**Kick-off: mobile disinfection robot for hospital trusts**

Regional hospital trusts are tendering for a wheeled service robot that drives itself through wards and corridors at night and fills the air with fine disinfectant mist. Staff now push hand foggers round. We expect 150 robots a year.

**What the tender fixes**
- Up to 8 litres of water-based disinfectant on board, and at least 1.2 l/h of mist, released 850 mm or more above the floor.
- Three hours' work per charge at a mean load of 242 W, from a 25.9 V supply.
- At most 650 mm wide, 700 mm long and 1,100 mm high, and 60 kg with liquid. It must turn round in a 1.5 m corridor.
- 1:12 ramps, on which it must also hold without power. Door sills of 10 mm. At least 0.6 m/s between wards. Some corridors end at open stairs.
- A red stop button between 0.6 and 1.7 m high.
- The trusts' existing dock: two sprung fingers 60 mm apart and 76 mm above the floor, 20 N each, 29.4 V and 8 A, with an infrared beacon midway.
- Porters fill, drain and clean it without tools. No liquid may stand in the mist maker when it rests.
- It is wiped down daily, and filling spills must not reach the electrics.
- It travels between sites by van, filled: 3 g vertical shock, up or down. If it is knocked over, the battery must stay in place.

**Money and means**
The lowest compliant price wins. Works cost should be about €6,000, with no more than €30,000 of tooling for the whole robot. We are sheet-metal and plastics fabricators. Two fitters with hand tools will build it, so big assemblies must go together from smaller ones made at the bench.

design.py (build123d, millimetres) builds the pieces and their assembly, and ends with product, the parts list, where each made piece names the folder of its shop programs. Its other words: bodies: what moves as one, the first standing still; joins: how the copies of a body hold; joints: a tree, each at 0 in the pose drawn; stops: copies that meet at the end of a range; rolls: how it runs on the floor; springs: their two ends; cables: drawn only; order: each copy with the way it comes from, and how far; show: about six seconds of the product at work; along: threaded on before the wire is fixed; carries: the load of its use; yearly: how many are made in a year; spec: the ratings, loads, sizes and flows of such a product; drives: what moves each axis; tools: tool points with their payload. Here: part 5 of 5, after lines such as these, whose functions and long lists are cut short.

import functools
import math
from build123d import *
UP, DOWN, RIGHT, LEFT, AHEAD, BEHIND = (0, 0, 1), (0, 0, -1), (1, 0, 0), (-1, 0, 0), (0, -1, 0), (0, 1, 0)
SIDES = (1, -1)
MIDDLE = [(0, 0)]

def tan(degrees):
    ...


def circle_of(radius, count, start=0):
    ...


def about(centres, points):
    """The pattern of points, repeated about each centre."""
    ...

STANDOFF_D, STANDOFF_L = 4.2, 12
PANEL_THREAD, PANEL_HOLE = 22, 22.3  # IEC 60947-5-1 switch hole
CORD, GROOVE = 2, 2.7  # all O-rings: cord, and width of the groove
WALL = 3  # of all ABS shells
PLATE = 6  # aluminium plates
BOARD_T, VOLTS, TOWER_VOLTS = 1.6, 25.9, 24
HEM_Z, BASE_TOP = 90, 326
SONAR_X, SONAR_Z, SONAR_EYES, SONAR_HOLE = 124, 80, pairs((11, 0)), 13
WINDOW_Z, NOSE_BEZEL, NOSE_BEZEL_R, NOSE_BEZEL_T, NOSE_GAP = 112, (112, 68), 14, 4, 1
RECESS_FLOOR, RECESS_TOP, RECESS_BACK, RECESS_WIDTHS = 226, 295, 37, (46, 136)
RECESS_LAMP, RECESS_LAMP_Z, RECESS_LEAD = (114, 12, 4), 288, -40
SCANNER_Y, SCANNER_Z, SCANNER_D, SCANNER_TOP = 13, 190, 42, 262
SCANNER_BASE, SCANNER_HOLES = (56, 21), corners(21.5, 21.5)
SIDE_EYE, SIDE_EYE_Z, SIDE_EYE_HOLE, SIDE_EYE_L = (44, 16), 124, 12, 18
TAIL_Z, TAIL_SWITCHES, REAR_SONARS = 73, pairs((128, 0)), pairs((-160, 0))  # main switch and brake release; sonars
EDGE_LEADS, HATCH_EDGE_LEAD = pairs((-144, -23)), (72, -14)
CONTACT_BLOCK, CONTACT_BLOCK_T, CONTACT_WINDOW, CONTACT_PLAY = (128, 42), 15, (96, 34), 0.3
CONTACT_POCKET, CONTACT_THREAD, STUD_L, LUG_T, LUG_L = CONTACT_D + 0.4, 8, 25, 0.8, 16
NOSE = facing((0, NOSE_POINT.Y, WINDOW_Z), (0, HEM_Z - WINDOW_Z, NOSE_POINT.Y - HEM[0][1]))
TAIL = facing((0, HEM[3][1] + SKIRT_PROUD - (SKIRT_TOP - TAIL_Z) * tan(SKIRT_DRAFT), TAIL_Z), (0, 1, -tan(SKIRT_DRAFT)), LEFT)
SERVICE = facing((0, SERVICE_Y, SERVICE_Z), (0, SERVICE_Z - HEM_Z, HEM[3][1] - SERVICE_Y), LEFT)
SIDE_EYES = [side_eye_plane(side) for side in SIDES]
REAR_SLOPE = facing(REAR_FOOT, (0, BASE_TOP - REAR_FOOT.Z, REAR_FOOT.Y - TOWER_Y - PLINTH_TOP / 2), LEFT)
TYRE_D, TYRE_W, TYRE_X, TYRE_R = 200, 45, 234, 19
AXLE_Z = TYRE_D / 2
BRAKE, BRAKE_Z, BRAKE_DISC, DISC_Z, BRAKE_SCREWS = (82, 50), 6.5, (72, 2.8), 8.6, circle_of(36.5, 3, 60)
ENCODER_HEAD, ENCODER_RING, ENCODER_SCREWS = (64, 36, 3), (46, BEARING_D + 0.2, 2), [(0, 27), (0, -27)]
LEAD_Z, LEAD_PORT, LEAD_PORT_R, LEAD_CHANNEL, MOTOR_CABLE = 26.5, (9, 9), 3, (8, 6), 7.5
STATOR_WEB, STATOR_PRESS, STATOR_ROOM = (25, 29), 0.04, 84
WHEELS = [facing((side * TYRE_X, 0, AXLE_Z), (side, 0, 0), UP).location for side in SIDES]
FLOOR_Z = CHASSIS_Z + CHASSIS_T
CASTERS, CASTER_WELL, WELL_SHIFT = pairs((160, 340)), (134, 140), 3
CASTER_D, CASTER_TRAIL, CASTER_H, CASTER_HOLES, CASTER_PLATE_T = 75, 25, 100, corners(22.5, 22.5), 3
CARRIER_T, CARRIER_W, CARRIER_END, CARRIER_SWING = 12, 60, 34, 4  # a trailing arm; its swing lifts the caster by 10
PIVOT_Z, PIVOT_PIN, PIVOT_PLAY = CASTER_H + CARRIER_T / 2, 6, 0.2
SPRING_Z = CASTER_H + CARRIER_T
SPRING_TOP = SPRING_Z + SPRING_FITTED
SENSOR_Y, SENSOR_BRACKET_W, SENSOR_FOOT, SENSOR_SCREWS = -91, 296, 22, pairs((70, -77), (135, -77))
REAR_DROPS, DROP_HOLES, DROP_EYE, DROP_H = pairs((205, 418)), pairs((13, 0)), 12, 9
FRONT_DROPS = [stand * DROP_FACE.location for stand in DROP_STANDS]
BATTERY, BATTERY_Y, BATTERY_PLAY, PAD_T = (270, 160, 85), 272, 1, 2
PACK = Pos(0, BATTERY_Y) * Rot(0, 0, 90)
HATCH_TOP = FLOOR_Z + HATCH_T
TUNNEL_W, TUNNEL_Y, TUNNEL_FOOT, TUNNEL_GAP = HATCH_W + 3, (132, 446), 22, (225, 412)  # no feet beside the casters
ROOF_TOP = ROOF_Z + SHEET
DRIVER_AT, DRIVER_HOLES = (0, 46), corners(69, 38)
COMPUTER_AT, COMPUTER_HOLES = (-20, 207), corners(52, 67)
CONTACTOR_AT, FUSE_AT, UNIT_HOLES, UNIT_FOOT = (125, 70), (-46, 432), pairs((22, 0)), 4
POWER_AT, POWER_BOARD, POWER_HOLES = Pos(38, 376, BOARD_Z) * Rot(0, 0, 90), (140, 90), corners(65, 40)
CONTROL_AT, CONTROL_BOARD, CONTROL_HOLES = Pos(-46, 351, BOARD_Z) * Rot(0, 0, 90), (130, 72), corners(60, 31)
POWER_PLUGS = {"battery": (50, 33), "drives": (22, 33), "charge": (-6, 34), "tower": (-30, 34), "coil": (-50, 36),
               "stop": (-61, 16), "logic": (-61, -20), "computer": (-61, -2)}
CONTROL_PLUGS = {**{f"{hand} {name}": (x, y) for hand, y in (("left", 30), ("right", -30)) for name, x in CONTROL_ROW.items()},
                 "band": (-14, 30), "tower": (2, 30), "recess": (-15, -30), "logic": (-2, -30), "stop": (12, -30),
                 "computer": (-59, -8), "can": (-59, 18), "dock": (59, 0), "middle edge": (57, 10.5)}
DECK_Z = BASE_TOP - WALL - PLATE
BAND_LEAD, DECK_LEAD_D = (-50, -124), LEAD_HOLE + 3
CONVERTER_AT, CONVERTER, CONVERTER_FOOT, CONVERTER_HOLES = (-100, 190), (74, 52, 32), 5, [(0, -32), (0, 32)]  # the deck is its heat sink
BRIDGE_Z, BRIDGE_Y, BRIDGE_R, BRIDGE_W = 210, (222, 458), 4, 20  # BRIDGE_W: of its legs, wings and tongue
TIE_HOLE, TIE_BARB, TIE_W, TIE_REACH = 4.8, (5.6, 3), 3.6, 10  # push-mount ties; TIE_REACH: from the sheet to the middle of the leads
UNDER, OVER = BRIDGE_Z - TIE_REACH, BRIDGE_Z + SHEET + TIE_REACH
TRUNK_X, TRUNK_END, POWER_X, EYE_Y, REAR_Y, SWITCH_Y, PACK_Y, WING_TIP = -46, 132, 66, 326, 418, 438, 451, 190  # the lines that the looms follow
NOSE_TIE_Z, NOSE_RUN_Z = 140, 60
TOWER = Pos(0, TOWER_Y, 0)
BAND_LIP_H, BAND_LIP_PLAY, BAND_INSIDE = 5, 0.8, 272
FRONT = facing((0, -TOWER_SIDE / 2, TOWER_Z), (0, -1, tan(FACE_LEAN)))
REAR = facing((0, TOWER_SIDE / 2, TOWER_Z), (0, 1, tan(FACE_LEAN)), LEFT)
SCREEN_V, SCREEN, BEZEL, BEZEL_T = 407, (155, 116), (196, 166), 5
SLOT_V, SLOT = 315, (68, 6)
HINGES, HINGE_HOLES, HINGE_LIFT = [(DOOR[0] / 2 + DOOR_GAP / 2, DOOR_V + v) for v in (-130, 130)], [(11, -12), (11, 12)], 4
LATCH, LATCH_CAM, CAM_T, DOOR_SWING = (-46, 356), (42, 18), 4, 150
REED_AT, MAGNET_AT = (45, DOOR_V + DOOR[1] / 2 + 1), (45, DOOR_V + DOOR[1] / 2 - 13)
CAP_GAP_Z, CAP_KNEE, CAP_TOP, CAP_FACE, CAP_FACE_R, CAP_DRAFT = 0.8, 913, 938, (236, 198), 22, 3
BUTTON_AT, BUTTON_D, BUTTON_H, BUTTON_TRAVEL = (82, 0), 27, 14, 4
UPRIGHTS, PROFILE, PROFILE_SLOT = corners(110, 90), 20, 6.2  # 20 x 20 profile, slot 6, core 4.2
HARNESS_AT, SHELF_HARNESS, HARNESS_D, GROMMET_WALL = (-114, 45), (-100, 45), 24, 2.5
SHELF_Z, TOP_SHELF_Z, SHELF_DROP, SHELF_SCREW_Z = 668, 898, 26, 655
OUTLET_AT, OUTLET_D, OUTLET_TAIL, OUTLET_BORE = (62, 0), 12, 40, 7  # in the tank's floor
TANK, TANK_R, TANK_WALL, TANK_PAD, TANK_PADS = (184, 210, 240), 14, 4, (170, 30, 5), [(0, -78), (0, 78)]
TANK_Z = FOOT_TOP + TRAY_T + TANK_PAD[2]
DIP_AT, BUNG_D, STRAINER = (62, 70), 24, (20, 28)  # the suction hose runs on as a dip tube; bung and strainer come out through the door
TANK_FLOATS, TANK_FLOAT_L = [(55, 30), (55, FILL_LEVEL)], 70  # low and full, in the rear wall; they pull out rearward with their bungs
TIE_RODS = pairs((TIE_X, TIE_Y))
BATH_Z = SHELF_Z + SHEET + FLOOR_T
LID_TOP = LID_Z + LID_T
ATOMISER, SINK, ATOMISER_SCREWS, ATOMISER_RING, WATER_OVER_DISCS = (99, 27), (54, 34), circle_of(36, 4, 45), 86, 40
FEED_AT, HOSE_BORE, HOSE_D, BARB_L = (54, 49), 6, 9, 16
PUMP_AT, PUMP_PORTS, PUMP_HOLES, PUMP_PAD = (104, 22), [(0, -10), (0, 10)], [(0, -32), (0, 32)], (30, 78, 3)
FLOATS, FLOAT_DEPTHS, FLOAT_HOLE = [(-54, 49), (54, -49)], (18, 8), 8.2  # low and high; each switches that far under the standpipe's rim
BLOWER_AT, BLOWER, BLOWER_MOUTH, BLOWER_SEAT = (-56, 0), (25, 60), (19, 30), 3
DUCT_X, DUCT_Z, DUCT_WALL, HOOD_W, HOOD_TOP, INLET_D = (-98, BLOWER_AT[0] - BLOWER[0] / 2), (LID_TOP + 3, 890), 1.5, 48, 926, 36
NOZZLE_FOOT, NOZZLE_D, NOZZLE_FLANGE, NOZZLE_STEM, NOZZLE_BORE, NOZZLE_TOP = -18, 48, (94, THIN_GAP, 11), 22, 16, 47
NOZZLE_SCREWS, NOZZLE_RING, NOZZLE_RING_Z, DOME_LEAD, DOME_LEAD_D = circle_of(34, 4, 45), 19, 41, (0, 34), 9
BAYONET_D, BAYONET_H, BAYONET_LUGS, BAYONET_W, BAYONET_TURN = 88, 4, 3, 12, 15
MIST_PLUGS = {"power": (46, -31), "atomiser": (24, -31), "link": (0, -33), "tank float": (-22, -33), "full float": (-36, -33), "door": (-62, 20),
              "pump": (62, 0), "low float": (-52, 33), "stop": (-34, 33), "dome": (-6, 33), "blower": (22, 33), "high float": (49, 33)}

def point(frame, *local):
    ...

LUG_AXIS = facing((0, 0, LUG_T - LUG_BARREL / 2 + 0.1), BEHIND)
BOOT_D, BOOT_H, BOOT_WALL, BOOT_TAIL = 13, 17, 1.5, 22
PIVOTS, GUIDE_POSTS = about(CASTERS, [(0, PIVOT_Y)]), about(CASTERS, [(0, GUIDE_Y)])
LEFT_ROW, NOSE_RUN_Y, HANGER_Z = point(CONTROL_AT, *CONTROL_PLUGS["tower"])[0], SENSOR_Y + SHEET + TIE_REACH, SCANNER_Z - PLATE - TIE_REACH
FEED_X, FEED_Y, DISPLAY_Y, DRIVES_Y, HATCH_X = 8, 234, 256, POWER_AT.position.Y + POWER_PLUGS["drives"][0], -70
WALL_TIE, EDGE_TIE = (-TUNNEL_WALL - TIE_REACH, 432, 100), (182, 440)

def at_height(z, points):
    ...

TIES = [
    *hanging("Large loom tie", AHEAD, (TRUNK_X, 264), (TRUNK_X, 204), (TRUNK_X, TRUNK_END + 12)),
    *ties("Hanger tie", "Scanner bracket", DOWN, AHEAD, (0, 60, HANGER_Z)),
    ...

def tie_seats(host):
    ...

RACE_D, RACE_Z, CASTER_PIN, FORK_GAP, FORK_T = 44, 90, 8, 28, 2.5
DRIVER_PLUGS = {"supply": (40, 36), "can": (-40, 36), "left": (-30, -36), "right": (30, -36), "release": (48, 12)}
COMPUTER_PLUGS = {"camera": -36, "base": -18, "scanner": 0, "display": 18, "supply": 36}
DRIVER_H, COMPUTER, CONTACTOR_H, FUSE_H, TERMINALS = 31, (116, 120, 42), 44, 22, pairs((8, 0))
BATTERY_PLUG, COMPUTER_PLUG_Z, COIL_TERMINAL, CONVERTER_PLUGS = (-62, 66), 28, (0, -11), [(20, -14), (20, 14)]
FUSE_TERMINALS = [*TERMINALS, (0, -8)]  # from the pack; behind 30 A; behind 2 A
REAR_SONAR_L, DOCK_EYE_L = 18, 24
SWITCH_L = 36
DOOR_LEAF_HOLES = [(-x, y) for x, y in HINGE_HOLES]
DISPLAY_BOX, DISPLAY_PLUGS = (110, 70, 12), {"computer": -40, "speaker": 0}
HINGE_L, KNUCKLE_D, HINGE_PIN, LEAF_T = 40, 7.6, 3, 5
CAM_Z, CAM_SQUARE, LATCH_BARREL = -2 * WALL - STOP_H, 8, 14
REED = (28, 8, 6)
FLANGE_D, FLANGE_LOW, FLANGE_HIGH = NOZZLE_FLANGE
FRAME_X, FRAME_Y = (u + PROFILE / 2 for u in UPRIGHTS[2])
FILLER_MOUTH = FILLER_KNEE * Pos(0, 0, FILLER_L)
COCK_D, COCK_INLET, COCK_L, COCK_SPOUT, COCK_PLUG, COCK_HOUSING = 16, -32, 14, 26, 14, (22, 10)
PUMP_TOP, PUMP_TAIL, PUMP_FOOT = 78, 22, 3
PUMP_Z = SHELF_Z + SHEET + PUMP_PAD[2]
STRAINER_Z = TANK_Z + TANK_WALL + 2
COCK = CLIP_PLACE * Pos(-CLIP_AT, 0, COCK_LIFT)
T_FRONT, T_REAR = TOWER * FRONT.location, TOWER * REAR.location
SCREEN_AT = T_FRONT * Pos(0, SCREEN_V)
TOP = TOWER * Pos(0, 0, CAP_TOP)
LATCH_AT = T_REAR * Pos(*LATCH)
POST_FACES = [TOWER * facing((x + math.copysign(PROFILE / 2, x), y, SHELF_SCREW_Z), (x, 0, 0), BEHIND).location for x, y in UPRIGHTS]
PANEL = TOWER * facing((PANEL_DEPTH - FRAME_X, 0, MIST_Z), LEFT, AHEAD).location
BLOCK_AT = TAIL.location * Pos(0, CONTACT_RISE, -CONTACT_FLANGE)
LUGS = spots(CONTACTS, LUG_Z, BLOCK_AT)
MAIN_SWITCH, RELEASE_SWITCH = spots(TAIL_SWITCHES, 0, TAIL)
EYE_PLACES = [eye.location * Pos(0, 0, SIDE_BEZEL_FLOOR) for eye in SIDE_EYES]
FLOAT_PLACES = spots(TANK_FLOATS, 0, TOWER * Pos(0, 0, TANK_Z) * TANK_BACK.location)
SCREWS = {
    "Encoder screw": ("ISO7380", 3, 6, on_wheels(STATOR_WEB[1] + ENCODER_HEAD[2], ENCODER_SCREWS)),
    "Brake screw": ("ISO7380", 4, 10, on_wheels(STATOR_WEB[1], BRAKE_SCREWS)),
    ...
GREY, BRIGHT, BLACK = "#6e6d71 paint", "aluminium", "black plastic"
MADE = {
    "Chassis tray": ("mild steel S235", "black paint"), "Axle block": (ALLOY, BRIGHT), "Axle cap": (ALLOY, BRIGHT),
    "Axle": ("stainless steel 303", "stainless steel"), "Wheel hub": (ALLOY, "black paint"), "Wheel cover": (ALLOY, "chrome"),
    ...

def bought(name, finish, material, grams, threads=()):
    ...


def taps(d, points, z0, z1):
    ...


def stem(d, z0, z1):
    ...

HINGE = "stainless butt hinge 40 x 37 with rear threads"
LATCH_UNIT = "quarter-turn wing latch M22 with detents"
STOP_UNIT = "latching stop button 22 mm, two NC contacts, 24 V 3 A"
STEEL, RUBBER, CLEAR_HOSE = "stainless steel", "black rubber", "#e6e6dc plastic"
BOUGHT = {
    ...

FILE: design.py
    "Speaker": bought("box speaker 8 ohm 2 W", BLACK, "ABS", 15),
    "Fixed leaf": bought(HINGE, STEEL, "stainless steel 304", 24, taps(3, HINGE_HOLES, 0, LEAF_T - 0.8)),
    "Door leaf": bought(HINGE, STEEL, "stainless steel 304", 24, taps(3, DOOR_LEAF_HOLES, 0, LEAF_T - 0.8)),
    "Latch body": bought(LATCH_UNIT, "chrome", "zinc", 25, stem(PANEL_THREAD, 0, CAM_Z + 0.2)),
    "Latch barrel": bought(LATCH_UNIT, "chrome", "zinc", 25, taps(4, MIDDLE, CAM_Z - CAM_T + 0.2, CAM_Z + 4)),
    "Cam washer": {"bought": "ISO7089 M4"},
    "Door switch": bought("reed door switch 24 V 0.1 A", "white plastic", "ABS", 3),
    "Door magnet": bought("cased magnet for a door contact", "white plastic", "ABS", 4),
    "Stop switch": bought(STOP_UNIT, "dark grey plastic", "PA6-GF30", 25, stem(PANEL_THREAD, 0, -16)),
    "Stop button": bought(STOP_UNIT, "#d8203c plastic", "PC", 6),
    "Nozzle O-ring": {"bought": f"ORING {NOZZLE_RING}x{CORD}"},
    "Light ring screw": {"bought": "TAPPING 2.9x9.5"},
    **{name: {"bought": f"{standard} M{d}x{length}"} for name, (standard, d, length, _) in SCREWS.items()},
}
PIECES = {name: {"folder": name.lower().replace(" ", "_"), "material": material, "finish": finish} for name, (material, finish) in MADE.items()} | BOUGHT
PIECES["Foot plate"]["threads"] = taps(5, TIE_RODS, PLATE, 0)
PIECES["Charging contact"]["threads"] = taps(5, MIDDLE, 0, CONTACT_THREAD)


def copies(name, *numbers):
    """The named copies of a piece; without numbers, all copies of a screw."""
    return [f"{name}-{n}" for n in numbers or range(1, len(SCREWS[name][3]) + 1)]


def share(name, k, parts=2):
    """The k-th share of a screw's copies."""
    names = copies(name)
    return names[(k - 1) * len(names) // parts:k * len(names) // parts]


def normal(frame):
    return Plane(frame).z_dir


def joined(kind, host, *names):
    return [[name, host, kind] for name in names]


TIE_COPIES = [(f"{piece}-{[tie[0] for tie in TIES[:k]].count(piece) + 1}", host, seat) for k, (piece, host, seat) in enumerate(TIES)]

HANDS = ((1, "right"), (2, "left"))
BODIES = {"frame": ["Chassis tray-1"]}
JOINTS, JOINS, STOPS, SPRINGS, DRIVES = [], [], [], [], []
for k, hand in HANDS:
    x, y = CASTERS[k - 1]
    BODIES |= {
        f"{hand} wheel": [*(f"{name}-{k}" for name in ("Wheel hub", "Wheel cover", "Tyre", "Motor rotor", "Encoder ring", "Brake disc", "Shaft seal", "Cover O-ring")),
                          *copies("Bearing outer ring", k, k + 2), *share("Cover screw", k)],
        f"{hand} carrier": [f"Caster carrier-{k}", f"Caster plate-{k}", f"Pivot pin-{k}", *share("Caster screw", k)],
        f"{hand} fork": [f"Caster fork-{k}"],
        f"{hand} caster wheel": [f"Caster wheel-{k}"],
    }
    JOINTS += [
        {"name": f"{hand} wheel", "type": "hinge", "on": "frame", "moves": f"{hand} wheel", "at": point(WHEELS[k - 1], 0, 0, TYRE_W / 2), "axis": RIGHT},
        {"name": f"{hand} caster lift", "type": "hinge", "on": "frame", "moves": f"{hand} carrier", "at": (*PIVOTS[k - 1], PIVOT_Z), "axis": RIGHT,
         "range": [0, CARRIER_SWING]},
        {"name": f"{hand} caster swivel", "type": "hinge", "on": f"{hand} carrier", "moves": f"{hand} fork", "at": (x, y, RACE_Z), "axis": UP},
        {"name": f"{hand} caster wheel", "type": "hinge", "on": f"{hand} fork", "moves": f"{hand} caster wheel", "at": (x, y + CASTER_TRAIL, CASTER_D / 2), "axis": RIGHT},
    ]
    STOPS += [{"joint": f"{hand} caster lift", "at": CARRIER_SWING, "between": [f"Caster carrier-{k}", f"Buffer-{k}"]},
              {"joint": f"{hand} caster lift", "at": 0, "between": [f"Caster carrier-{k}", f"Rebound washer-{k}"]}]
    SPRINGS += [{"copy": f"Caster spring-{k}", "from": ["frame", (*GUIDE_POSTS[k - 1], SPRING_TOP)], "to": [f"{hand} carrier", (*GUIDE_POSTS[k - 1], SPRING_Z)]}]
    DRIVES += [{"joint": f"{hand} wheel", "by": [f"Motor stator-{k}", f"Motor rotor-{k}"], "rated": 5, "peak": 12, "speed": 456, "brake": True}]
    JOINS += [
        *joined("press", f"Axle-{k}", f"Motor stator-{k}", f"Axle lead bush-{k}", f"Axle mouth bush-{k}"),
        *joined("press", f"Axle-{k}", *copies("Bearing inner ring", k, k + 2)),  # a push fit, which the wave washer can shift
        *joined("press", f"Wheel hub-{k}", f"Bearing outer ring-{k}", f"Shaft seal-{k}"),
        *joined("press", f"Wheel hub-{k}", f"Tyre-{k}"),  # stretched over the rim, and trapped between lip and cover
        *joined("glue", f"Wheel hub-{k}", f"Motor rotor-{k}"),
        *joined("glue", f"Wheel cover-{k}", f"Encoder ring-{k}"),
        *joined("press", f"Wheel cover-{k}", f"Bearing outer ring-{k + 2}"),
        *joined("clamp", f"Axle cap-{k}", f"Axle-{k}"),
        *joined("press", f"Axle block-{k}", *copies("Dowel", 2 * k + 1, 2 * k + 2)),
        *joined("press", f"Pivot block-{k}", *copies("Guide bush", 2 * k - 1, 2 * k), *copies("Dowel", 2 * k + 5, 2 * k + 6)),
        *joined("press", f"Caster carrier-{k}", f"Pivot pin-{k}"),
        *joined("press", f"Guide post-{k}", f"Buffer-{k}"),
    ]
BODIES |= {
    "door": ["Door-1", *copies("Door leaf", 1, 2), *copies("Door leaf screw"), "Latch body-1", "Panel nut-2", "Door magnet-1"],
    "latch": ["Latch barrel-1", "Latch cam-1", "Cam washer-1", "Cam screw-1"],
    "stop button": ["Stop button-1"],
    "drain plug": ["Drain plug-1"],
}
JOINTS += [
    {"name": "door", "type": "hinge", "on": "frame", "moves": "door", "at": point(T_REAR, *HINGES[0], HINGE_LIFT), "axis": tuple(REAR.y_dir),
     "range": [0, DOOR_SWING], "after": {"latch": 90}, "holds_by": ["Latch cam-1", "Door stop-1"]},
    {"name": "latch", "type": "hinge", "on": "door", "moves": "latch", "at": point(LATCH_AT, 0, 0, 0), "axis": tuple(REAR.z_dir),
     "range": [0, 90], "holds_by": ["Latch body-1", "Latch barrel-1"]},  # its stops and detents are inside the unit
    {"name": "stop button", "type": "slide", "on": "frame", "moves": "stop button", "at": point(TOP, *BUTTON_AT, 0), "axis": DOWN,
     "range": [0, BUTTON_TRAVEL], "holds_by": ["Stop switch-1", "Stop button-1"]},
    {"name": "drain cock", "type": "hinge", "on": "frame", "moves": "drain plug", "at": point(COCK, 0, 0, 0), "axis": tuple(REAR_SLOPE.z_dir),
     "range": [0, 90], "holds_by": ["Drain cock-1", "Drain plug-1"]},  # its stops and seals are inside the unit
]
STOPS += [{"joint": "door", "at": 0, "between": ["Door-1", "Door frame-1"]},
          {"joint": "stop button", "at": BUTTON_TRAVEL, "between": ["Stop button-1", "Stop switch-1"]}]
JOINS += [
    *joined("press", "Battery tunnel-1", *copies("Standoff", *range(1, 9)), *copies("Stud", *range(5, 15))),
    *[[name, f"{host}-1", "snap"] for name, host, _ in TIE_COPIES],
    *joined("press", "Battery hatch-1", *copies("Stud", 1, 2, 3, 4)),
    *joined("press", "Mist panel-1", *copies("Standoff", *range(9, 13))),
    *joined("press", "Deck plate-1", *copies("Dowel", 1, 2)),
    *joined("glue", "Battery hatch-1", "Battery mat-1", "Middle safety edge-1"),
    *[[f"Terminal boot-{k}", f"Contact washer-{k}", "press"] for k in (1, 2)],
    *joined("glue", "Service cover-1", "Service gasket-1"),
    *joined("glue", "Battery strap-1", "Battery pad-1"),
    *joined("glue", "Skirt-1", *copies("Front skirt seal", 1, 2), *copies("Rear skirt seal", 1, 2), "Right safety edge-1", "Left safety edge-1"),
    *joined("press", "Scanner collar-1", "Laser scanner-1", "Recess insert-1"),
    *joined("glue", "Base shell-1", "Nose bezel-1", "Recess insert-1", *copies("Side bezel", 1, 2), *copies("Service block", 1, 2)),
    *[[f"Side sensor-{k}", f"Side bezel-{k}", "glue"] for k in (1, 2)],
    *joined("snap", "Base shell-1", "Hose grommet-1"),
    *joined("snap", "Cock clip-1", "Drain cock-1"),
    *joined("glue", "Nose bezel-1", "Nose window-1"),
    *joined("glue", "Recess insert-1", "Recess lamp-1"),
    *joined("glue", "Light band-1", "Band lamp-1", "Band gasket-1"),
    *[[f"Rest pin-{n}", f"Upright-{n}", "press"] for n in range(1, 5)],
    *joined("snap", "Foot plate-1", "Foot grommet-1"),
    *joined("snap", "Chamber shelf-1", "Shelf grommet-1"),
    *joined("press", "Drain spout-1", "Drain hose-1"),
    *joined("snap", "Drip tray-1", "Tray grommet-1"),
    *joined("weld", "Tank-1", "Filler neck-1", "Tank spout-1"),  # hot-plate welded
    *joined("press", "Tank hose-1", "Tank spout-1", "Drain cock-1"),
    *joined("clamp", "Tank hose-1", *copies("Tank hose clip", 1, 2)),
    *joined("press", "Dip tube bung-1", "Tank-1", "Suction hose-1"),
    *[join for k in (1, 2) for join in joined("press", f"Float bung-{k}", "Tank-1", f"Tank float switch-{k}")],
    *joined("press", "Chamber shelf-1", *copies("Shell clinch nut", 1, 2), *copies("Pump clinch nut", 1, 2), *copies("Lug stud", 1, 2)),
    *joined("press", "Top shelf-1", *copies("Shell clinch nut", 3, 4, 5, 6)),
    *joined("press", "Chamber flange-1", *copies("Lid insert", *range(1, 7))),
    *joined("press", "Filter frame-1", "Filter-1"),
    *joined("press", "Riser O-ring-1", "Riser-1", "Chamber lid-1"),  # pushed home in the lid on its ring; the upper end floats in the nozzle
    # The polypropylene parts are hot-gas welded all round; spout, barb and standpipe from below.
    *joined("weld", "Drip tray-1", "Drain spout-1"),
    *joined("weld", "Chamber floor-1", "Chamber wall-1", "Standpipe-1", "Feed barb-1"),
    *joined("weld", "Chamber wall-1", "Chamber flange-1", "Port neck-1"),
    *joined("weld", "Chamber lid-1", *copies("Baffle post", 1, 2)),
    *joined("weld", "Baffle-1", *copies("Baffle post", 1, 2)),
    *joined("press", "Overflow hose-1", "Standpipe-1", "Tank-1"),
    *joined("clamp", "Overflow hose-1", "Overflow clip-1"),
    *joined("press", "Suction hose-1", "Pump-1", "Foot strainer-1"),
    *joined("press", "Feed hose-1", "Pump-1", "Feed barb-1"),
    *joined("clamp", "Suction hose-1", *copies("Hose clip", 1, 4)),
    *joined("clamp", "Feed hose-1", *copies("Hose clip", 2, 3)),
    *joined("glue", "Front shell-1", *copies("Seam strip", 1, 2), *copies("Shell boss", 1, 2, 3, 4), "Finger pull-1", "Speaker-1", "Grille mesh-1"),
    *[[f"Boss insert-{n}", f"Shell boss-{n}", "press"] for n in range(1, 5)],
    *joined("press", "Service block-1", *copies("Boss insert", 5, 6)),
    *joined("press", "Service block-2", *copies("Boss insert", 7, 8)),
    *joined("press", "Screen bezel-1", *copies("Bezel insert", 1, 2, 3, 4)),
    *joined("glue", "Door frame-1", "Rear shell-1", "Door stop-1", "Door switch-1"),
    *joined("glue", "Cap-1", "Cap seal-1"),
    *joined("glue", "Door-1", "Door magnet-1"),
    *joined("glue", "Dome-1", *copies("Light pipe", 1, 2, 3, 4)),
    *joined("press", "Nozzle O-ring-1", "Nozzle-1", "Dome-1"),  # the bayonet holds the dome down; the ring's grip keeps it from turning back
    *joined("snap", "Top shelf-1", "Dome lead grommet-1"),
    *joined("press", "Deck plate-1", "Band lead bush-1"),
]


def cable(d, *points, finish="black rubber"):
    """A cable along straight runs between the points, with bends of 3.4 diameters."""
    points = [Vector(p) for p in points]
    ways = [(b - a).normalized() for a, b in zip(points, points[1:])]
    through = [(points[0], ways[0])]
    for corner, before, after in zip(points[1:], ways, ways[1:]):
        cut = 3.4 * d * tan(before.get_angle(after) / 2)
        through += [(corner - before * cut, before), (corner + after * cut, after)]
    through.append((points[-1], ways[-1]))
    return {"d": d, "finish": finish, "through": [["frame", tuple(p), tuple(way)] for p, way in through]}


def twin(*points):
    """A red and a black core side by side."""
    return [cable(1.5, *[Vector(p) + Vector(1, 1, 1) * (0.55 * side) for p in points], finish=colour) for side, colour in zip(SIDES, (RED, RUBBER))]


def over(start, end, z, *via):
    """Points that rise from start to height z, pass the via points there and drop to end."""
    return [start, *[(p[0], p[1], z) for p in (start, *via, end)], end]


def loom(points, lane):
    """One lead of a loom that sets out level along the points. Its lane, sideways and upward from the middle, is kept round every bend."""
    points = [Vector(p) for p in points]
    ways = [(b - a).normalized() for a, b in zip(points, points[1:])]
    off = Vector(UP).cross(ways[0]) * lane[0] + Vector(UP) * lane[1]
    line = [tuple(points[0] + off)]
    for corner, before, after in zip(points[1:], ways, [*ways[1:], ways[-1]]):
        off -= before * (off.dot(before + after) / before.dot(before + after))
        line.append(tuple(corner + off))
    return line


def poles(plug, way=BEHIND, pitch=7.2):
    """Plus and minus of a power plug."""
    return [tuple(Vector(plug) - Vector(way) * (side * pitch / 2)) for side in SIDES]


def in_tower(*points):
    return [point(TOWER, *p) for p in points]


PLUG_H = 6
POWER = {name: point(POWER_AT, x, y, BOARD_T + PLUG_H) for name, (x, y) in POWER_PLUGS.items()}
CONTROL = {name: point(CONTROL_AT, x, y, BOARD_T + PLUG_H) for name, (x, y) in CONTROL_PLUGS.items()}
DRIVER = {name: (DRIVER_AT[0] + x, DRIVER_AT[1] + y, FLOOR_Z + DRIVER_H + PLUG_H) for name, (x, y) in DRIVER_PLUGS.items()}
FUSE = [(x, y, ROOF_TOP + FUSE_H + PLUG_H) for x, y in about([FUSE_AT], FUSE_TERMINALS)]
CONTACTOR = [(x, y, FLOOR_Z + CONTACTOR_H + PLUG_H) for x, y in about([CONTACTOR_AT], [*TERMINALS, COIL_TERMINAL])]
LANE = {"power": (-4.5, -3), "atomiser": (1.5, -6.3), "display": (6.5, -1), "link": (-4.5, 3.5), "tank float": (0, 7), "full float": (4, 5)}


def from_computer(name, z, reach=20):
    """Out of a socket on the computer's back, and to height z."""
    x, y = COMPUTER_AT[0] + COMPUTER_PLUGS[name], COMPUTER_AT[1] + COMPUTER[1] / 2 + 3
    return [(x, y, ROOF_TOP + COMPUTER_PLUG_Z), (x, y + reach, ROOF_TOP + COMPUTER_PLUG_Z), (x, y + reach, z)]


def down_to(plug, z):
    return [(plug[0], plug[1], z), plug]


def into(plug, line):
    """Up from a plug to the height of a line, and along it."""
    return [plug, (plug[0], plug[1], line[0][2]), *line]


def from_tail(place, depth, reach):
    """Forward from a terminal inside the tail."""
    x, y, z = point(place, 0, 0, -depth)
    return [(x, y, z), (x, y - reach, z)]


# The middle lines of the looms, and the lanes in them
TRUNK = [(TRUNK_X, 274, UNDER), (TRUNK_X, TRUNK_END - 6, UNDER), (0, 104, HANGER_Z), (0, NOSE_RUN_Y, HANGER_Z), (0, NOSE_RUN_Y, NOSE_TIE_Z - 10)]
TRUNK_LANES = dict(zip(("scanner", "recess", "band", "left sonar", "can", "camera", "right drop", "right sonar", "left drop"), circle_of(4.8, 8, 22.5) + MIDDLE))
NOSE_LANES = dict(zip(("left drop", "left sonar", "camera", "right drop", "right sonar"), circle_of(3.1, 5, 90)))
POWER_LOOM = [(POWER_X, 372, OVER), (POWER_X, BRIDGE_Y[0] - 8, OVER), (POWER_X, 168, ROOF_TOP + TIE_REACH), (POWER_X, TUNNEL_Y[0] - 14, ROOF_TOP + TIE_REACH)]
POWER_LANES = dict(zip(("release", "minus", "coil", "plus"), circle_of(3.9, 4, 45)))
SWITCH_LANES = {"fuse": (2.9, -2.4), "bus": (-2.9, -2.4), "charge": (-2, 2.8), "contacts": (2, 2.8)}

REAR_LANES = dict(zip(("edge", "rear drop", "rear sonar"), circle_of(1.8, 3, 90)))


def trunk(name):
    """A lead's way under the bridge; those of the nose go on under the scanner, and down behind the camera."""
    return loom(TRUNK, TRUNK_LANES[name])[:2] + (loom(TRUNK, NOSE_LANES[name])[2:] if name in NOSE_LANES else [])


def into_trunk(name):
    line, plug = trunk(name), CONTROL[name]
    return into(plug, [(line[0][0], plug[1] - 18, line[0][2]), *line[1:]])


def to_switch(switch, lane=(0, 0)):
    """From the bridge's rear corner down to a switch in the tail."""
    side = math.copysign(1, switch.position.X)
    return loom([(side * 84, SWITCH_Y, OVER), (side * 118, SWITCH_Y, OVER), *reversed(from_tail(switch, SWITCH_L, 25))], lane)


def side_leads(side, hand):
    """The sensor leads of one side of the base."""
    k, row = SIDES.index(side), CONTROL[f"{hand} eye"][0]
    sonar, drop = into_trunk(f"{hand} sonar"), into_trunk(f"{hand} drop")
    run = lambda rise, *xs: [(x, NOSE_RUN_Y, NOSE_RUN_Z + rise) for x in xs]
    eye = [point(EYE_PLACES[k], 0, 0, -SIDE_EYE_L - w) for w in (14, 0)]
    rear = {name: loom([(row + side * 20, REAR_Y, UNDER), (side * (WING_TIP + 8), REAR_Y, UNDER), (side * (WING_TIP + 8), REAR_Y, 120)], (side * u, v))
            for name, (u, v) in REAR_LANES.items()}
    turn = {name: into(CONTROL[f"{hand} {name}"], [(row + side * out, *rear[name][0][1:]), *rear[name][1:]])
            for name, out in (("rear sonar", 0), ("rear drop", 4), ("edge", -3))}
    sonar_tail = from_tail(TAIL.location * Pos(*REAR_SONARS[k]), REAR_SONAR_L, 12)
    edge_tail = point(TAIL.location, *EDGE_LEADS[k], -WALL - 1)
    return [
        [*sonar[:-1], (*sonar[-1][:2], NOSE_RUN_Z + 1.6), *run(1.6, side * 30, side * 108), *over((side * 108, NOSE_RUN_Y, 0), (side * SONAR_X, SENSOR_Y - 6, SONAR_Z + 12), 114)[1:]],
        [*drop[:-1], (*drop[-1][:2], NOSE_RUN_Z - 1.6), *run(-1.6, side * 30, side * 110), *run(0, side * 130, side * 150), *[point(FRONT_DROPS[k], 0, 0, DROP_H + w) for w in (22, 4)]],
        [*into(CONTROL[f"{hand} eye"], [(side * (WING_TIP + 6), EYE_Y, UNDER), (*eye[0][:2], UNDER)]), *eye],
        [*turn["rear drop"], *down_to((*REAR_DROPS[k], FLOOR_Z + DROP_H + 4), 80)],
        [*turn["rear sonar"], (side * (WING_TIP + 8), 434, sonar_tail[0][2]), *reversed(sonar_tail)],
        [*turn["edge"], *at_height(FLOOR_Z + TIE_REACH, [(side * (EDGE_TIE[0] + 22), EDGE_TIE[1]), (edge_tail[0], EDGE_TIE[1])]), edge_tail],
    ]


def from_lug(k, rise):
    """From a charging contact along the tail, and forward through the tie on the tunnel's wall."""
    lug = [point(LUGS[k] * LUG_AXIS.location, 0, 0, w) for w in (LUG_L, BOOT_TAIL + 14 + rise)]
    x, y, z = WALL_TIE
    return [*lug, (-60, 461, lug[1][2]), (x, 461, z + rise), (x, y - 26, z + rise)]


def from_pack(pole, y):
    """Rearward out of the tunnel, up, and through the tie under the bridge."""
    return [pole, (pole[0], PACK_Y + y + 1.5, pole[2]), (pole[0], PACK_Y + y, UNDER)]


def from_hatch(start, x, plug):
    """Up from the hatch, and forward under the bridge."""
    return [*start, (HATCH_X + x, PACK_Y + 2, 130), (HATCH_X + x, PACK_Y + 2, UNDER), (HATCH_X + x, 424, UNDER), *down_to(plug, UNDER)]


def from_float(k, name):
    """Round the tank's corner into the tower's harness, and up to the mist controller."""
    z, x = TANK_Z + TANK_FLOATS[k][1], -(TANK[0] / 2 + FRAME_X - PROFILE) / 2
    out = [point(FLOAT_PLACES[k], 0, 0, w) for w in (9, 16)]
    return [*out, (x, *out[1][1:]), *in_tower((x, 72, z), (HARNESS_AT[0] + LANE[name][0], 62, z)), *up_the_tower(name, z), *rise_to_mist(name, 11)]


def to_mist(name, reach):
    """The last bend into a plug of the mist controller."""
    return [point(PANEL, *MIST_PLUGS[name], STANDOFF_L + BOARD_T + PLUG_H + w) for w in (reach, 0)]


def lane(name, centre, *heights):
    return in_tower(*[(centre[0] + LANE[name][0], centre[1] + LANE[name][1], z) for z in heights])


def up_the_tower(name, z):
    return [*lane(name, HARNESS_AT, z, 560), *lane(name, SHELF_HARNESS, 630, SHELF_Z + 14)]


def rise_to_mist(name, reach):
    bend, plug = to_mist(name, reach)
    return [(bend[0], bend[1], bend[2] - reach - 14), bend, plug]


def drop_to_mist(name):
    bend, plug = to_mist(name, 10.5)
    return [(bend[0], bend[1], ATTIC), bend, plug]


ATTIC = (DUCT_Z[1] + TOP_SHELF_Z) / 2  # leads cross between the duct and the top shelf
PACK_POLES = poles(point(PACK, BATTERY[0] / 2 + PLUG_H, BATTERY_PLUG[0], HATCH_TOP + PAD_T + BATTERY_PLUG[1]), RIGHT)
BUS_IN, BUS_OUT, DRIVER_IN = (poles(plug, LEFT) for plug in (POWER["battery"], POWER["drives"], DRIVER["supply"]))
CONVERTER_IN, CONVERTER_OUT = [(x, y, DECK_Z - CONVERTER[2] - PLUG_H) for x, y in about([CONVERTER_AT], CONVERTER_PLUGS)]
# The motor cable's sheath ends in the axle. Each core: diameter, place in the bore, height in the stator's channel, and the radius at which it ends
SHEATH_END = 12
MOTOR_CORES = [*[(2.2, (0.5, y), 25.2, STATOR_ROOM / 2) for y in (-2.2, 0, 2.2)],  # phases, 1.5 mm2
               (3, (-2.1, -1.2), 27.9, ENCODER_HEAD[1] / 2), *[(1.5, (-1.7, y), 27.4, BRAKE[1] / 2) for y in (0.9, 2.4)]]  # encoder; brake
RED, SIGNAL = "red rubber", "grey rubber"

# Rails
#   25.9 V, 30 A: battery, main fuse, one pole of the main switch, power board. The rear contacts charge at 29.4 V, 8 A through its other pole, a fuse
#     and an ideal diode, so that with the switch off all boards are dead on the dock too.
#   25.9 V drives, 20 A peak: power board, contactor, motor driver. Each channel feeds a stator (6.3 A rated, 15 A peak) and a brake, and reads an encoder.
#   25.9 V brake release, 0.5 A: battery, 2 A fuse, release switch, brake coils, back by the driver's minus. It works with the main switch off or the stop
#     button pressed: two poles take the coils from the driver's outputs to the pack, and the third opens the driver's enable input.
#     The robot shuts down with 2 Ah left, which holds the brakes open for four hours.
#   24 V tower, 5.5 A: power board (10 A fuse), converter, mist controller, whose transistors switch the atomiser (5 A) and, each behind its own fuse,
#     pump, blower and dome light ring. The pump runs on, and the standpipe holds the level. The high float, which rises after two and a half minutes,
#     starts the atomiser, and the low one stops it; the pump stops if the high float has not risen within six minutes.
#   12 V, 3.3 of 5 A: power board to computer, which feeds display and speaker, and by USB (5 V) camera and scanner; also to the base controller for both lamps.
#   5 V, 1 A: made on the base controller, for sonars, side sensors, drop sensors and dock receiver; from it 3.3 V for the safety edges.
# Signals: base controller to driver (CAN), to computer and to mist controller (serial). Float and door switches go to the mist controller;
#   the tank's full float sounds the speaker at the fill line.
# Stop button: one contact opens the gate supply of atomiser, pump and blower. The other opens the contactor's coil loop, which runs down the tower link:
#   the base controller sees that and brakes by the motors; about 0.3 s later the contactor drops, and the parking brakes close.
# The 25.9 V leads are single cores of 4 mm2, those for charging and release of 1.5 mm2; a sheathed cable of several cores is drawn as one. The motor cables
# get their terminals once they are threaded. The leads of cap, screen, door, tank, base shell and hatch have a plug and slack enough to reach it
SWITCHED = {name: to_switch(MAIN_SWITCH, lane) for name, lane in SWITCH_LANES.items()}
FORWARD = {name: loom(POWER_LOOM, lane) for name, lane in POWER_LANES.items()}
CHARGE_IN, RELEASE = poles(POWER["charge"], LEFT, 5), to_switch(RELEASE_SWITCH)
CABLES = [
    cable(5, *from_pack(PACK_POLES[0], 2.6), (-18, PACK_Y + 2.6, UNDER), *down_to(FUSE[0], UNDER), finish=RED),
    cable(5, *from_pack(PACK_POLES[1], -2.6), (22, PACK_Y - 2.6, UNDER), *down_to(BUS_IN[1], UNDER)),
    cable(5, *into(FUSE[1], SWITCHED["fuse"]), finish=RED),
    cable(5, *into(BUS_IN[0], [(-10, *SWITCHED["bus"][0][1:]), *SWITCHED["bus"][1:]]), finish=RED),
    cable(3, *from_lug(0, -1.6), (-130, 400, 74), *SWITCHED["contacts"][-1:], finish=RED),
    cable(3, *into(CHARGE_IN[0], [(-3, 388, OVER + 2.8), (-3, *SWITCHED["charge"][0][1:]), *SWITCHED["charge"][1:]]), finish=RED),
    cable(3, *into(CHARGE_IN[1], [(-7, 386, OVER + 2.8), (-7, *SWITCHED["contacts"][0][1:]), SWITCHED["contacts"][1]]),
          (-128, 420, 160), (-128, 404, 120), *reversed(from_lug(1, 1.6))),
    cable(5, *into(BUS_OUT[0], [(FORWARD["plus"][0][0], DRIVES_Y, FORWARD["plus"][0][2]), *FORWARD["plus"][1:]]), *down_to(CONTACTOR[0], 130), finish=RED),
    cable(5, *over(CONTACTOR[1], DRIVER_IN[0], 112), finish=RED),
    cable(5, *into(BUS_OUT[1], [(FORWARD["minus"][0][0], DRIVES_Y, FORWARD["minus"][0][2]), *FORWARD["minus"][1:]]), *down_to(DRIVER_IN[1], 130)),
    cable(3, *reversed(down_to(POWER["coil"], 172)), *into((18, 304, 190), [(FORWARD["coil"][0][0], 284, FORWARD["coil"][0][2]), *FORWARD["coil"][1:]]),
          *down_to(CONTACTOR[2], 122)),
    cable(3, *into(FUSE[2], [(-16, 416, 182), (20, 416, 182)]), *at_height(UNDER, [(36, SWITCH_Y - 4), (106, SWITCH_Y - 4)]),
          *reversed(from_tail(RELEASE_SWITCH * Pos(6, 0), SWITCH_L, 16)), finish=RED),
    cable(5, *reversed(RELEASE[1:]), (FORWARD["release"][0][0], SWITCH_Y, OVER), *FORWARD["release"], *down_to(DRIVER["release"], 140), finish=SIGNAL),
    *[cable(MOTOR_CABLE, point(wheel, 0, 0, SHEATH_END), (side * 100, 0, AXLE_Z), *down_to(DRIVER[hand], AXLE_Z + 6)) for wheel, side, (_, hand) in zip(WHEELS, SIDES, HANDS)],
    *[cable(d, point(wheel, x, y, SHEATH_END), point(wheel, x, y, z), point(wheel, end, y, z), finish=RED) for wheel in WHEELS for d, (x, y), z, end in MOTOR_CORES],
    cable(4, *from_computer("supply", 196), *down_to(POWER["computer"], 196)),
    cable(3.5, *over(POWER["logic"], CONTROL["logic"], 182)),
    cable(3, *over(POWER["stop"], CONTROL["stop"], 178), finish=RED),
    cable(3.5, *into_trunk("can"), *down_to(DRIVER["can"], 120), finish=SIGNAL),
    cable(3, *from_computer("base", CONTROL["computer"][2], 22), finish=SIGNAL),
    cable(4, *from_computer("camera", trunk("camera")[0][2]), *trunk("camera")[:-1], (*trunk("camera")[-1][:2], WINDOW_Z), (-74, NOSE_RUN_Y + 10, WINDOW_Z),
          (-70, SENSOR_Y - 10, WINDOW_Z), (-48, SENSOR_Y - 10, WINDOW_Z)),
    cable(4, *from_computer("scanner", trunk("scanner")[0][2]), *trunk("scanner"), (0, 116, SCANNER_Z + 10), (0, SCANNER_Y + SCANNER_BASE[0] / 2 + 3, SCANNER_Z + 10)),
    *[cable(3, *lead, finish=SIGNAL) for side, (_, hand) in zip(SIDES, HANDS) for lead in side_leads(side, hand)],
    cable(3, *from_hatch([*from_tail(BLOCK_AT, DOCK_EYE_L - CONTACT_BLOCK_T, 16), (-14, 440, 112)], 1.6, CONTROL["dock"]), finish=SIGNAL),
    cable(3, *from_hatch(from_tail(TAIL.location * Pos(*HATCH_EDGE_LEAD), 1, 18), -1.6, CONTROL["middle edge"]), finish=SIGNAL),
    *twin(*into_trunk("recess"), (RECESS_LEAD, 54, RECESS_LAMP_Z), (RECESS_LEAD, RECESS_BACK, RECESS_LAMP_Z)),
    *twin(*into_trunk("band"), *in_tower((*BAND_LEAD, 215), (*BAND_LEAD, BASE_TOP + 11), (BAND_LEAD[0], 2 - BAND_INSIDE / 2, BASE_TOP + 11))),
    cable(6, *into(POWER["tower"], at_height(OVER, [(FEED_X, 322), (FEED_X, FEED_Y), (-52, FEED_Y)])), *down_to(CONVERTER_IN, 236)),
    cable(6, *reversed(down_to(CONVERTER_OUT, 254)), *up_the_tower("power", 254), *rise_to_mist("power", 21)),
    cable(5, *into(CONTROL["tower"], [(LEFT_ROW, 292, OVER)]), (-84, 270, 258), *up_the_tower("link", 272), *rise_to_mist("link", 18), finish=SIGNAL),
    cable(5, *from_computer("display", OVER), (-24, DISPLAY_Y, OVER), (-74, DISPLAY_Y, OVER), *up_the_tower("display", OVER)[:-1],
          *lane("display", SHELF_HARNESS, 692), *in_tower((-88, -40, 692), (-86, -88, 722)),
          point(SCREEN_AT, DISPLAY_PLUGS["computer"], -20, -40), point(SCREEN_AT, DISPLAY_PLUGS["computer"], -20, -18)),
    cable(3, *[point(T_FRONT, 0, v, w) for v, w in ((SCREEN_V - 20, -18), (SCREEN_V - 20, -29), (360, -29), (338, -9), (SLOT_V + 7.5, -9))]),
    cable(5, *in_tower((0, 0, BATH_Z - SINK[1]), (0, 0, 622)), *lane("atomiser", SHELF_HARNESS, 622, SHELF_Z + 14), *rise_to_mist("atomiser", 18)),
    *twin(*from_float(0, "tank float")), *twin(*from_float(1, "full float")),
    *twin(*[point(T_REAR, REED_AT[0] + REED[0] / 2 + u, REED_AT[1], -2 * WALL - 3) for u in (0, 22)], *in_tower((-82, 108, ATTIC), (-82, 66, ATTIC)), *drop_to_mist("door")),
    cable(3, *in_tower((*PUMP_AT, PUMP_Z + PUMP_TOP), (*PUMP_AT, 770), (84, -76, 770), (-76, -76, 730)), (*to_mist("pump", 14)[0][:2], 730), *to_mist("pump", 14)),
    cable(3, *in_tower((BLOWER_AT[0], -BLOWER[1] / 2, ATTIC), (BLOWER_AT[0], -44, ATTIC), (-110, -44, ATTIC)), *drop_to_mist("blower")),
    *twin(*in_tower((*FLOATS[0], LID_TOP + 7), (*FLOATS[0], ATTIC)), *drop_to_mist("low float")),
    *twin(*in_tower((*FLOATS[1], LID_TOP + 7), (*FLOATS[1], ATTIC), (-40, -62, ATTIC)), *drop_to_mist("high float")),
    cable(3, *in_tower((*BUTTON_AT, CAP_TOP - SWITCH_L), (*BUTTON_AT, 886), (50, 60, 886), (-30, 44, 886), (-58, 41, ATTIC)), *drop_to_mist("stop"), finish=RED),
    cable(3, *in_tower((*DOME_LEAD, CAP_TOP + FLANGE_HIGH - 4), (*DOME_LEAD, 884), (-30, 36, 884), (-58, 34, ATTIC), (-110, 28, ATTIC)), *drop_to_mist("dome")),
]


def put(names, way=UP, travel=60, **more):
    names = [name if name[0] == "@" or name[-1].isdigit() else f"{name}-1" for name in ([names] if isinstance(names, str) else names)]
    return {"put": names, "from": tuple(way), "travel": travel, **more}


def drive(name, *numbers):
    """Puts screws in along their own axis."""
    *_, length, places = SCREWS[name]
    return put(copies(name, *numbers), normal(places[(numbers or [1])[0] - 1]), length + 5)


def group(name, first, *steps):
    return {"group": name, "steps": [{"put": [first]}, *steps]}


def hose_steps(hose, *clips):
    # The hose is bent and pushed onto its barbs with its clips already on it; these are then slid to their places
    return [{"put": [hose], "in_place": "threaded"}, *[{"put": [clip], "along": hose} for clip in clips]]


def tie_steps(host):
    """Pushes a host's ties into their holes."""
    ways = sorted({tuple(seat.z_dir) for seat in tie_seats(host)})
    return [put([name for name, on, seat in TIE_COPIES if on == host and tuple(seat.z_dir) == way], way, 15) for way in ways]


def bearing(n):
    return [f"Bearing inner ring-{n}", f"Bearing outer ring-{n}"]


def side_steps(k):
    """The groups of one side's running gear."""
    out, two = normal(WHEELS[k - 1]), (2 * k - 1, 2 * k)
    return [
        group(f"axle block {k}", f"Axle block-{k}", put(copies("Dowel", 2 * k + 1, 2 * k + 2), DOWN)),
        group(f"axle {k}", f"Axle-{k}", put(f"Axle lead bush-{k}"), put(f"Axle mouth bush-{k}", -out)),
        group(f"stator {k}", f"Motor stator-{k}", put([f"Brake-{k}", f"Brake disc-{k}"], -out), drive("Brake screw", *range(3 * k - 2, 3 * k + 1)),
              put(f"Encoder head-{k}", out), drive("Encoder screw", *two), put(f"@axle {k}", -out)),
        group(f"cover {k}", f"Wheel cover-{k}", put(bearing(k + 2), -out), put(f"Encoder ring-{k}", -out), put(f"Cover O-ring-{k}", -out)),
        group(f"wheel {k}", f"Wheel hub-{k}", put(bearing(k), out), put(f"Motor rotor-{k}", out), put(f"@stator {k}", out, 130),
              put(f"Shaft seal-{k}", -out, 90), put(f"Tyre-{k}", out), put(f"Wave washer-{k}", out), put(f"@cover {k}", out), drive("Cover screw", *range(6 * k - 5, 6 * k + 1))),
        group(f"pivot {k}", f"Pivot block-{k}", put(copies("Dowel", 2 * k + 5, 2 * k + 6), DOWN), *[put(f"Guide bush-{n}", way) for n, way in zip(two, (RIGHT, LEFT))]),
        group(f"caster {k}", f"Caster carrier-{k}", put([f"Caster plate-{k}", f"Caster fork-{k}", f"Caster wheel-{k}"], DOWN),
              drive("Caster screw", *range(4 * k - 3, 4 * k + 1)), put(f"@pivot {k}", AHEAD), put(f"Pivot pin-{k}", RIGHT, 70)),
        group(f"drop {k}", f"Drop bracket-{k}", put(f"Drop sensor-{k}", normal(FRONT_DROPS[k - 1])), drive("Drop sensor screw", *two)),
    ]


FOUR, EIGHT = range(1, 5), range(1, 9)
OUT_FRONT, OUT_REAR = FRONT.z_dir, REAR.z_dir
ORDER = [
    {"put": ["Chassis tray-1"]},
    *side_steps(1), *side_steps(2),
    put("@axle block 1"), put("@axle block 2"), drive("Block screw"),
    put(copies("Guide post", 1, 2)), drive("Post screw", 1, 2), put(copies("Rebound washer", 1, 2), travel=80),
    put("@caster 1", travel=170), put("@caster 2", travel=170), drive("Post screw", 7, 8, 9, 10),
    put(copies("Buffer", 1, 2)), put(copies("Caster spring", 1, 2)), put(copies("Spring seat", 1, 2)), drive("Seat screw"),
    put("@wheel 1", travel=220), put("@wheel 2", travel=220), put(copies("Axle cap", 1, 2), travel=110), drive("Clamp bolt"),
    group("sensors", "Sensor bracket-1", put(["Depth camera-1", *copies("Sonar", 1, 2)], AHEAD), drive("Sensor screw"), *tie_steps("Sensor bracket")),
    put("@sensors", travel=170), drive("Bracket screw"), put("Nose skid", DOWN), drive("Skid screw"),
    put("@drop 1", travel=170), put("@drop 2", travel=170), drive("Drop bracket screw"),
    put(copies("Drop sensor", 3, 4), travel=170), drive("Drop sensor screw", 5, 6, 7, 8),
    put(["Motor driver", "Contactor"], travel=170), drive("Unit screw"), *tie_steps("Chassis tray"),
    group("tunnel", "Battery tunnel-1", put(copies("Standoff", *EIGHT), DOWN, 120), put(copies("Stud", *range(5, 11)), DOWN, 120),
          put(copies("Stud", 11, 12), LEFT, 20), put(copies("Stud", 13, 14), RIGHT, 20),
          put(["Computer", "Main fuse"]), put(copies("Lock nut", *range(5, 11))), put(["Power board", "Base controller"]), drive("Base board screw")),
    put("@tunnel", travel=170), drive("Tunnel screw"), *tie_steps("Battery tunnel"),
    # The harness is laid and tied on the bridge at the bench, and plugged in once the bridge stands
    group("bridge", "Harness bridge-1", *tie_steps("Harness bridge")),
    put("@bridge", travel=120), put(copies("Bridge nut", 1, 2), RIGHT, 15), put(copies("Bridge nut", 3, 4), LEFT, 15),
    put(copies("Deck post", *FOUR), travel=170), drive("Post screw", 3, 4, 5, 6),
    group("scanner", "Scanner bracket-1", put("Laser scanner"), drive("Scanner screw"), put(copies("Scanner post", 1, 2), travel=90), drive("Hanger screw"),
          *tie_steps("Scanner bracket")),
    group("deck", "Deck plate-1", put(copies("Dowel", 1, 2)), put("Band lead bush"), put("@scanner", DOWN), drive("Deck screw", 5, 6),
          put("Tower converter", DOWN), drive("Converter screw")),
    put("@deck", travel=150), drive("Deck screw", *FOUR),
    group("skirt", "Skirt-1", put(["Right safety edge", "Left safety edge"], TAIL.z_dir), put([*copies("Front skirt seal", 1, 2), *copies("Rear skirt seal", 1, 2)])),
    put("@skirt", DOWN, 120), put(copies("Skirt washer", *EIGHT), DOWN), drive("Skirt screw"),
    put(["Main switch", "Brake release switch", *copies("Rear sonar", 1, 2)], TAIL.z_dir), put(copies("Panel nut", 5, 6), -TAIL.z_dir, 20),
    *[{"put": [f"Panel nut-{n}"], "path": [tuple(TAIL.z_dir * -(SWITCH_L + 1)), (0, 0, 8), (side * 8, 0, 0), (0, 0, 70), (0, 80, 0)]} for n, side in zip((3, 4), SIDES)],
    group("recess", "Recess insert-1", put("Recess lamp", AHEAD, 80)),
    group("bezel", "Nose bezel-1", put("Nose window", -NOSE.z_dir)),
    *[group(f"block {k}", f"Service block-{k}", put(copies("Boss insert", 2 * k + 3, 2 * k + 4), SERVICE.z_dir)) for k in (1, 2)],
    group("base shell", "Base shell-1", put("@recess", travel=120), put("@bezel", NOSE.z_dir),
          *[put(f"{name}-{k}", SIDE_EYES[k - 1].z_dir) for k in (1, 2) for name in ("Side bezel", "Side sensor")], *[put(f"@block {k}", -SERVICE.z_dir) for k in (1, 2)],
          put(["Hose grommet", "Clip seal"], REAR_SLOPE.z_dir), put("Cock clip", REAR_SLOPE.z_dir), drive("Clip screw"), put("Clip nut", -REAR_SLOPE.z_dir),
          put(["Drain cock", "Drain plug"], REAR_SLOPE.z_dir)),
    put("@base shell", travel=260), drive("Base shell screw"), put("Scanner collar", travel=110),
    # The tank's hose is laid by a hand through the deck's window, and clipped to the cock outside. Its other end is drawn up through the tray,
    # clipped to the spout of the raised tank in plain view, and pulled back from outside as the tank is lowered
    *hose_steps("Tank hose-1", *copies("Tank hose clip", 1, 2)),
    *[group(f"upright {n}", f"Upright-{n}", put(f"Rest pin-{n}", normal(POST_FACES[n - 1]))) for n in FOUR],
    group("frame", "Foot plate-1", put("Foot grommet"), *[put(f"@upright {n}") for n in FOUR], drive("Foot screw")),
    put("@frame"), drive("Tower bolt"),
    group("tray", "Drip tray-1", put(["Drain spout", "Tray grommet"])),
    put("@tray", travel=620), drive("Tray screw"), put(copies("Tank pad", 1, 2), travel=600), put("Drain hose", DOWN, 300),
    group("dip tube", "Suction hose-1", {"put": ["Dip tube bung-1"], "along": "Suction hose-1"}, put("Foot strainer", DOWN),
          {"put": ["Hose clip-4"], "along": "Suction hose-1"}),
    *[group(f"tank float {k}", f"Tank float switch-{k}", put(f"Float bung-{k}", BEHIND)) for k in (1, 2)],
    group("tank", "Tank-1", put("Filler neck"), put("Tank spout", DOWN), put("@dip tube", travel=270), *[put(f"@tank float {k}", BEHIND, 90) for k in (1, 2)],
          put("Filler cap", normal(FILLER_MOUTH))),
    put("@tank", travel=600), put(copies("Tie rod", 1, 2), travel=600), put("Tank bar", travel=340), put(copies("Tie nut", 1, 2)),
    group("lid", "Chamber lid-1", put(copies("Baffle post", 1, 2), DOWN), put("Baffle", DOWN), put(copies("Float seal", 1, 2), DOWN),
          put(["Low float switch", "High float switch"], DOWN), put(copies("Float nut", 1, 2)), put("Blower gasket"), put("Blower"),
          put("Blower bracket"), drive("Blower screw"), drive("Blower foot screw")),
    group("chamber", "Chamber floor-1", put("Standpipe", travel=110), put("Chamber wall", travel=90), put("Chamber flange"), put("Feed barb", DOWN),
          put("Port neck", BEHIND), put("Port cap", BEHIND), put(copies("Lid insert", *range(1, 7))),
          put("Atomiser O-ring", travel=200), put("Atomiser", travel=230), drive("Atomiser screw"), put("Chamber gasket"), put("@lid", travel=160), drive("Lid screw"),
          put("Filter frame", travel=130), drive("Duct screw"), put("Filter", BEHIND)),
    group("mist unit", "Chamber shelf-1", put(copies("Shell clinch nut", 1, 2), -OUT_REAR, 10),
          put([*copies("Pump clinch nut", 1, 2), *copies("Lug stud", 1, 2)], DOWN), put("Shelf grommet"),
          put("@chamber"), drive("Chamber screw"), put("Pump pad", travel=280), put("Pump", travel=290), drive("Pump screw"),
          put("Overflow hose", DOWN), put("Overflow clip", DOWN, 130), *hose_steps("Feed hose-1", *copies("Hose clip", 2, 3))),
    put(copies("Slot nut", *FOUR), travel=260), put("@mist unit", travel=370),
    put(copies("Frame washer", 1, 3), RIGHT), drive("Shelf screw", 1, 3), put(copies("Frame washer", 2, 4), LEFT), drive("Shelf screw", 2, 4),
    {"put": ["Hose clip-1"], "along": "Suction hose-1"},
    group("controller", "Mist panel-1", put(copies("Standoff", *range(9, 13)), RIGHT), put("Mist controller", LEFT), drive("Mist board screw")),
    put(copies("Slot nut", 5, 6), travel=160), put(copies("Slot nut", 7, 8), travel=100), put("@controller", LEFT),
    put(copies("Frame washer", 5, 6, 7, 8), LEFT), drive("Panel screw"), *[{"put": [tie], "in_place": "tied"} for tie in copies("Harness tie", *FOUR)],
    group("riser", "Riser-1", put("Riser O-ring-1", DOWN), put("Riser O-ring-2")), put("@riser", travel=80),
    group("top shelf", "Top shelf-1", put(copies("Shell clinch nut", 3, 4), -OUT_REAR, 10), put(copies("Shell clinch nut", 5, 6), DOWN),
          put("Dome lead grommet"), put(copies("Cap spacer", *FOUR)), drive("Spacer screw")),
    put("@top shelf", travel=80), drive("Top shelf screw"),
    group("band", "Light band-1", put("Band lamp"), put("Band gasket", DOWN)), put("@band", travel=630),
    group("screen", "Screen bezel-1", put(copies("Bezel insert", *FOUR), -OUT_FRONT), put("Screen gasket", -OUT_FRONT), put("Display", -OUT_FRONT)),
    *[group(f"boss {n}", f"Shell boss-{n}", put(f"Boss insert-{n}", -OUT_FRONT)) for n in FOUR],
    group("front", "Front shell-1", put(copies("Seam strip", 1, 2), BEHIND), *[put(f"@boss {n}", -OUT_FRONT, 240) for n in FOUR], put("@screen", OUT_FRONT),
          put("Screen bracket", -OUT_FRONT, 240), drive("Screen screw"), put("Finger pull", OUT_FRONT), put(["Speaker", "Grille mesh"], -OUT_FRONT, 240),
          put(copies("Shell lug", *FOUR), -OUT_FRONT, 240), drive("Front shell screw")),
    {"put": ["@front"], "path": [(0, 0, 8), (0, -280, 0)]}, drive("Lug screw"),
    group("door", "Door-1", put(["Latch body", "Latch barrel"], OUT_REAR), put("Panel nut-2", -OUT_REAR), put("Door magnet", -OUT_REAR)),
    group("rear", "Rear shell-1", put("Door frame", -OUT_REAR, 80), put(["Door stop", "Door switch"], -OUT_REAR, 80), put("@door", OUT_REAR),
          put(["Fixed leaf-1", "Door leaf-1"], OUT_REAR), put(["Fixed leaf-2", "Door leaf-2"], OUT_REAR), drive("Fixed leaf screw"), drive("Door leaf screw"),
          put("Latch cam", -OUT_REAR, 80), put("Cam washer", -OUT_REAR, 80), drive("Cam screw")),
    put("@rear", BEHIND, 100), drive("Rear shell screw"),
    group("cap", "Cap-1", put(["Stop switch", "Stop button"]), put(["Panel nut-1", "Cap seal"], DOWN)), put("@cap"),
    group("nozzle", "Nozzle-1", put("Nozzle O-ring")),
    put("Nozzle gasket"), put("@nozzle"), put(copies("Nozzle washer", *FOUR)), drive("Nozzle screw"), put("Dome light ring"), put(copies("Light ring screw", 1, 2)),
    group("dome", "Dome-1", put(copies("Light pipe", *FOUR))),
    put("@dome", turn={"at": point(TOP, 0, 0, 0), "axis": UP, "angle": BAYONET_TURN}),
    *[group(f"contact {k}", f"Charging contact-{k}", put(f"Contact stud-{k}", -TAIL.z_dir)) for k in (1, 2)],
    group("strap", "Battery strap-1", put("Battery pad", DOWN, 100)),
    group("pack", "Battery hatch-1", put(copies("Stud", *FOUR), DOWN), put("Contact block", -TAIL.z_dir, 20), drive("Contact block screw"),
          put("Middle safety edge", TAIL.z_dir),
          put("Dock receiver", TAIL.z_dir), put("Receiver nut", -TAIL.z_dir, 20), put("@contact 1", TAIL.z_dir), put("@contact 2", TAIL.z_dir),
          *[put(copies(name, k, k + 1), -TAIL.z_dir, 20) for name, k in (("Contact washer", 1), ("Contact nut", 1), ("Ring lug", 1), ("Contact nut", 3))],
          *[{"put": [boot], "in_place": "threaded"} for boot in copies("Terminal boot", 1, 2)],
          put("Battery mat"), put("Battery", travel=100), put("@strap", travel=100), put(copies("Lock nut", *FOUR), travel=100)),
    group("service cover", "Service cover-1", put("Service gasket", -SERVICE.z_dir)),
    put("@pack", BEHIND, 400), drive("Hatch screw"), put("@service cover", SERVICE.z_dir), drive("Service screw"),
]

FLOWS = [
    {"of": "water", "bar": 0.5, "in": point(TOWER, *DIP_AT, STRAINER_Z + STRAINER[1]), "out": point(TOWER, *FEED_AT, BATH_Z - 4), "bore": 3},
    {"of": "water", "bar": 0.04, "in": point(TOWER, *OUTLET_AT, TANK_Z), "out": point(COCK, COCK_SPOUT - 4, 0, 0),
     "open": {"drain cock": 90}, "shut": {"drain cock": 0}, "bore": 5},
    {"of": "air", "bar": 0.002, "in": point(TOWER, *BLOWER_AT, LID_TOP), "out": point(TOP, 0, 0, NOZZLE_TOP - 3), "bore": 12},
]

product = {
    "name": "Wheeled misting disinfection robot",
    "yearly": 150,
    "pieces": PIECES,
    "bodies": BODIES,
    "joins": JOINS,
    "joints": JOINTS,
    "stops": STOPS,
    "springs": SPRINGS,
    "drives": DRIVES,
    "tools": [{"on": "Tank-1", "at": point(TOWER, 0, 0, TANK_Z + TANK[2] / 2), "payload_kg": 8}],
    "carries": [{"on": ["Tank-1"], "newtons": 80}],
    "rolls": {"along": AHEAD, "wheels": [[f"{hand} {joint}", f"{piece}-{k}"] for k, hand in HANDS for joint, piece in (("wheel", "Tyre"), ("caster wheel", "Caster wheel"))]},
    "cables": CABLES,
    "order": ORDER,
    "show": [
        {"light": True, "seconds": 0.5},
        {"move": {"roll": 700}, "seconds": 2.5},
        {"move": {"roll": 300, "right caster swivel": 180, "left caster swivel": 180}, "seconds": 1.5},
        {"move": {"latch": 90}, "seconds": 0.5},
        {"move": {"door": 90}, "seconds": 1},
    ],
    "spec": {"grams": 40000, "size": [572, 625, 985], "volts": VOLTS, "watts": 242, "run_hours": 3, "flows": FLOWS},
}
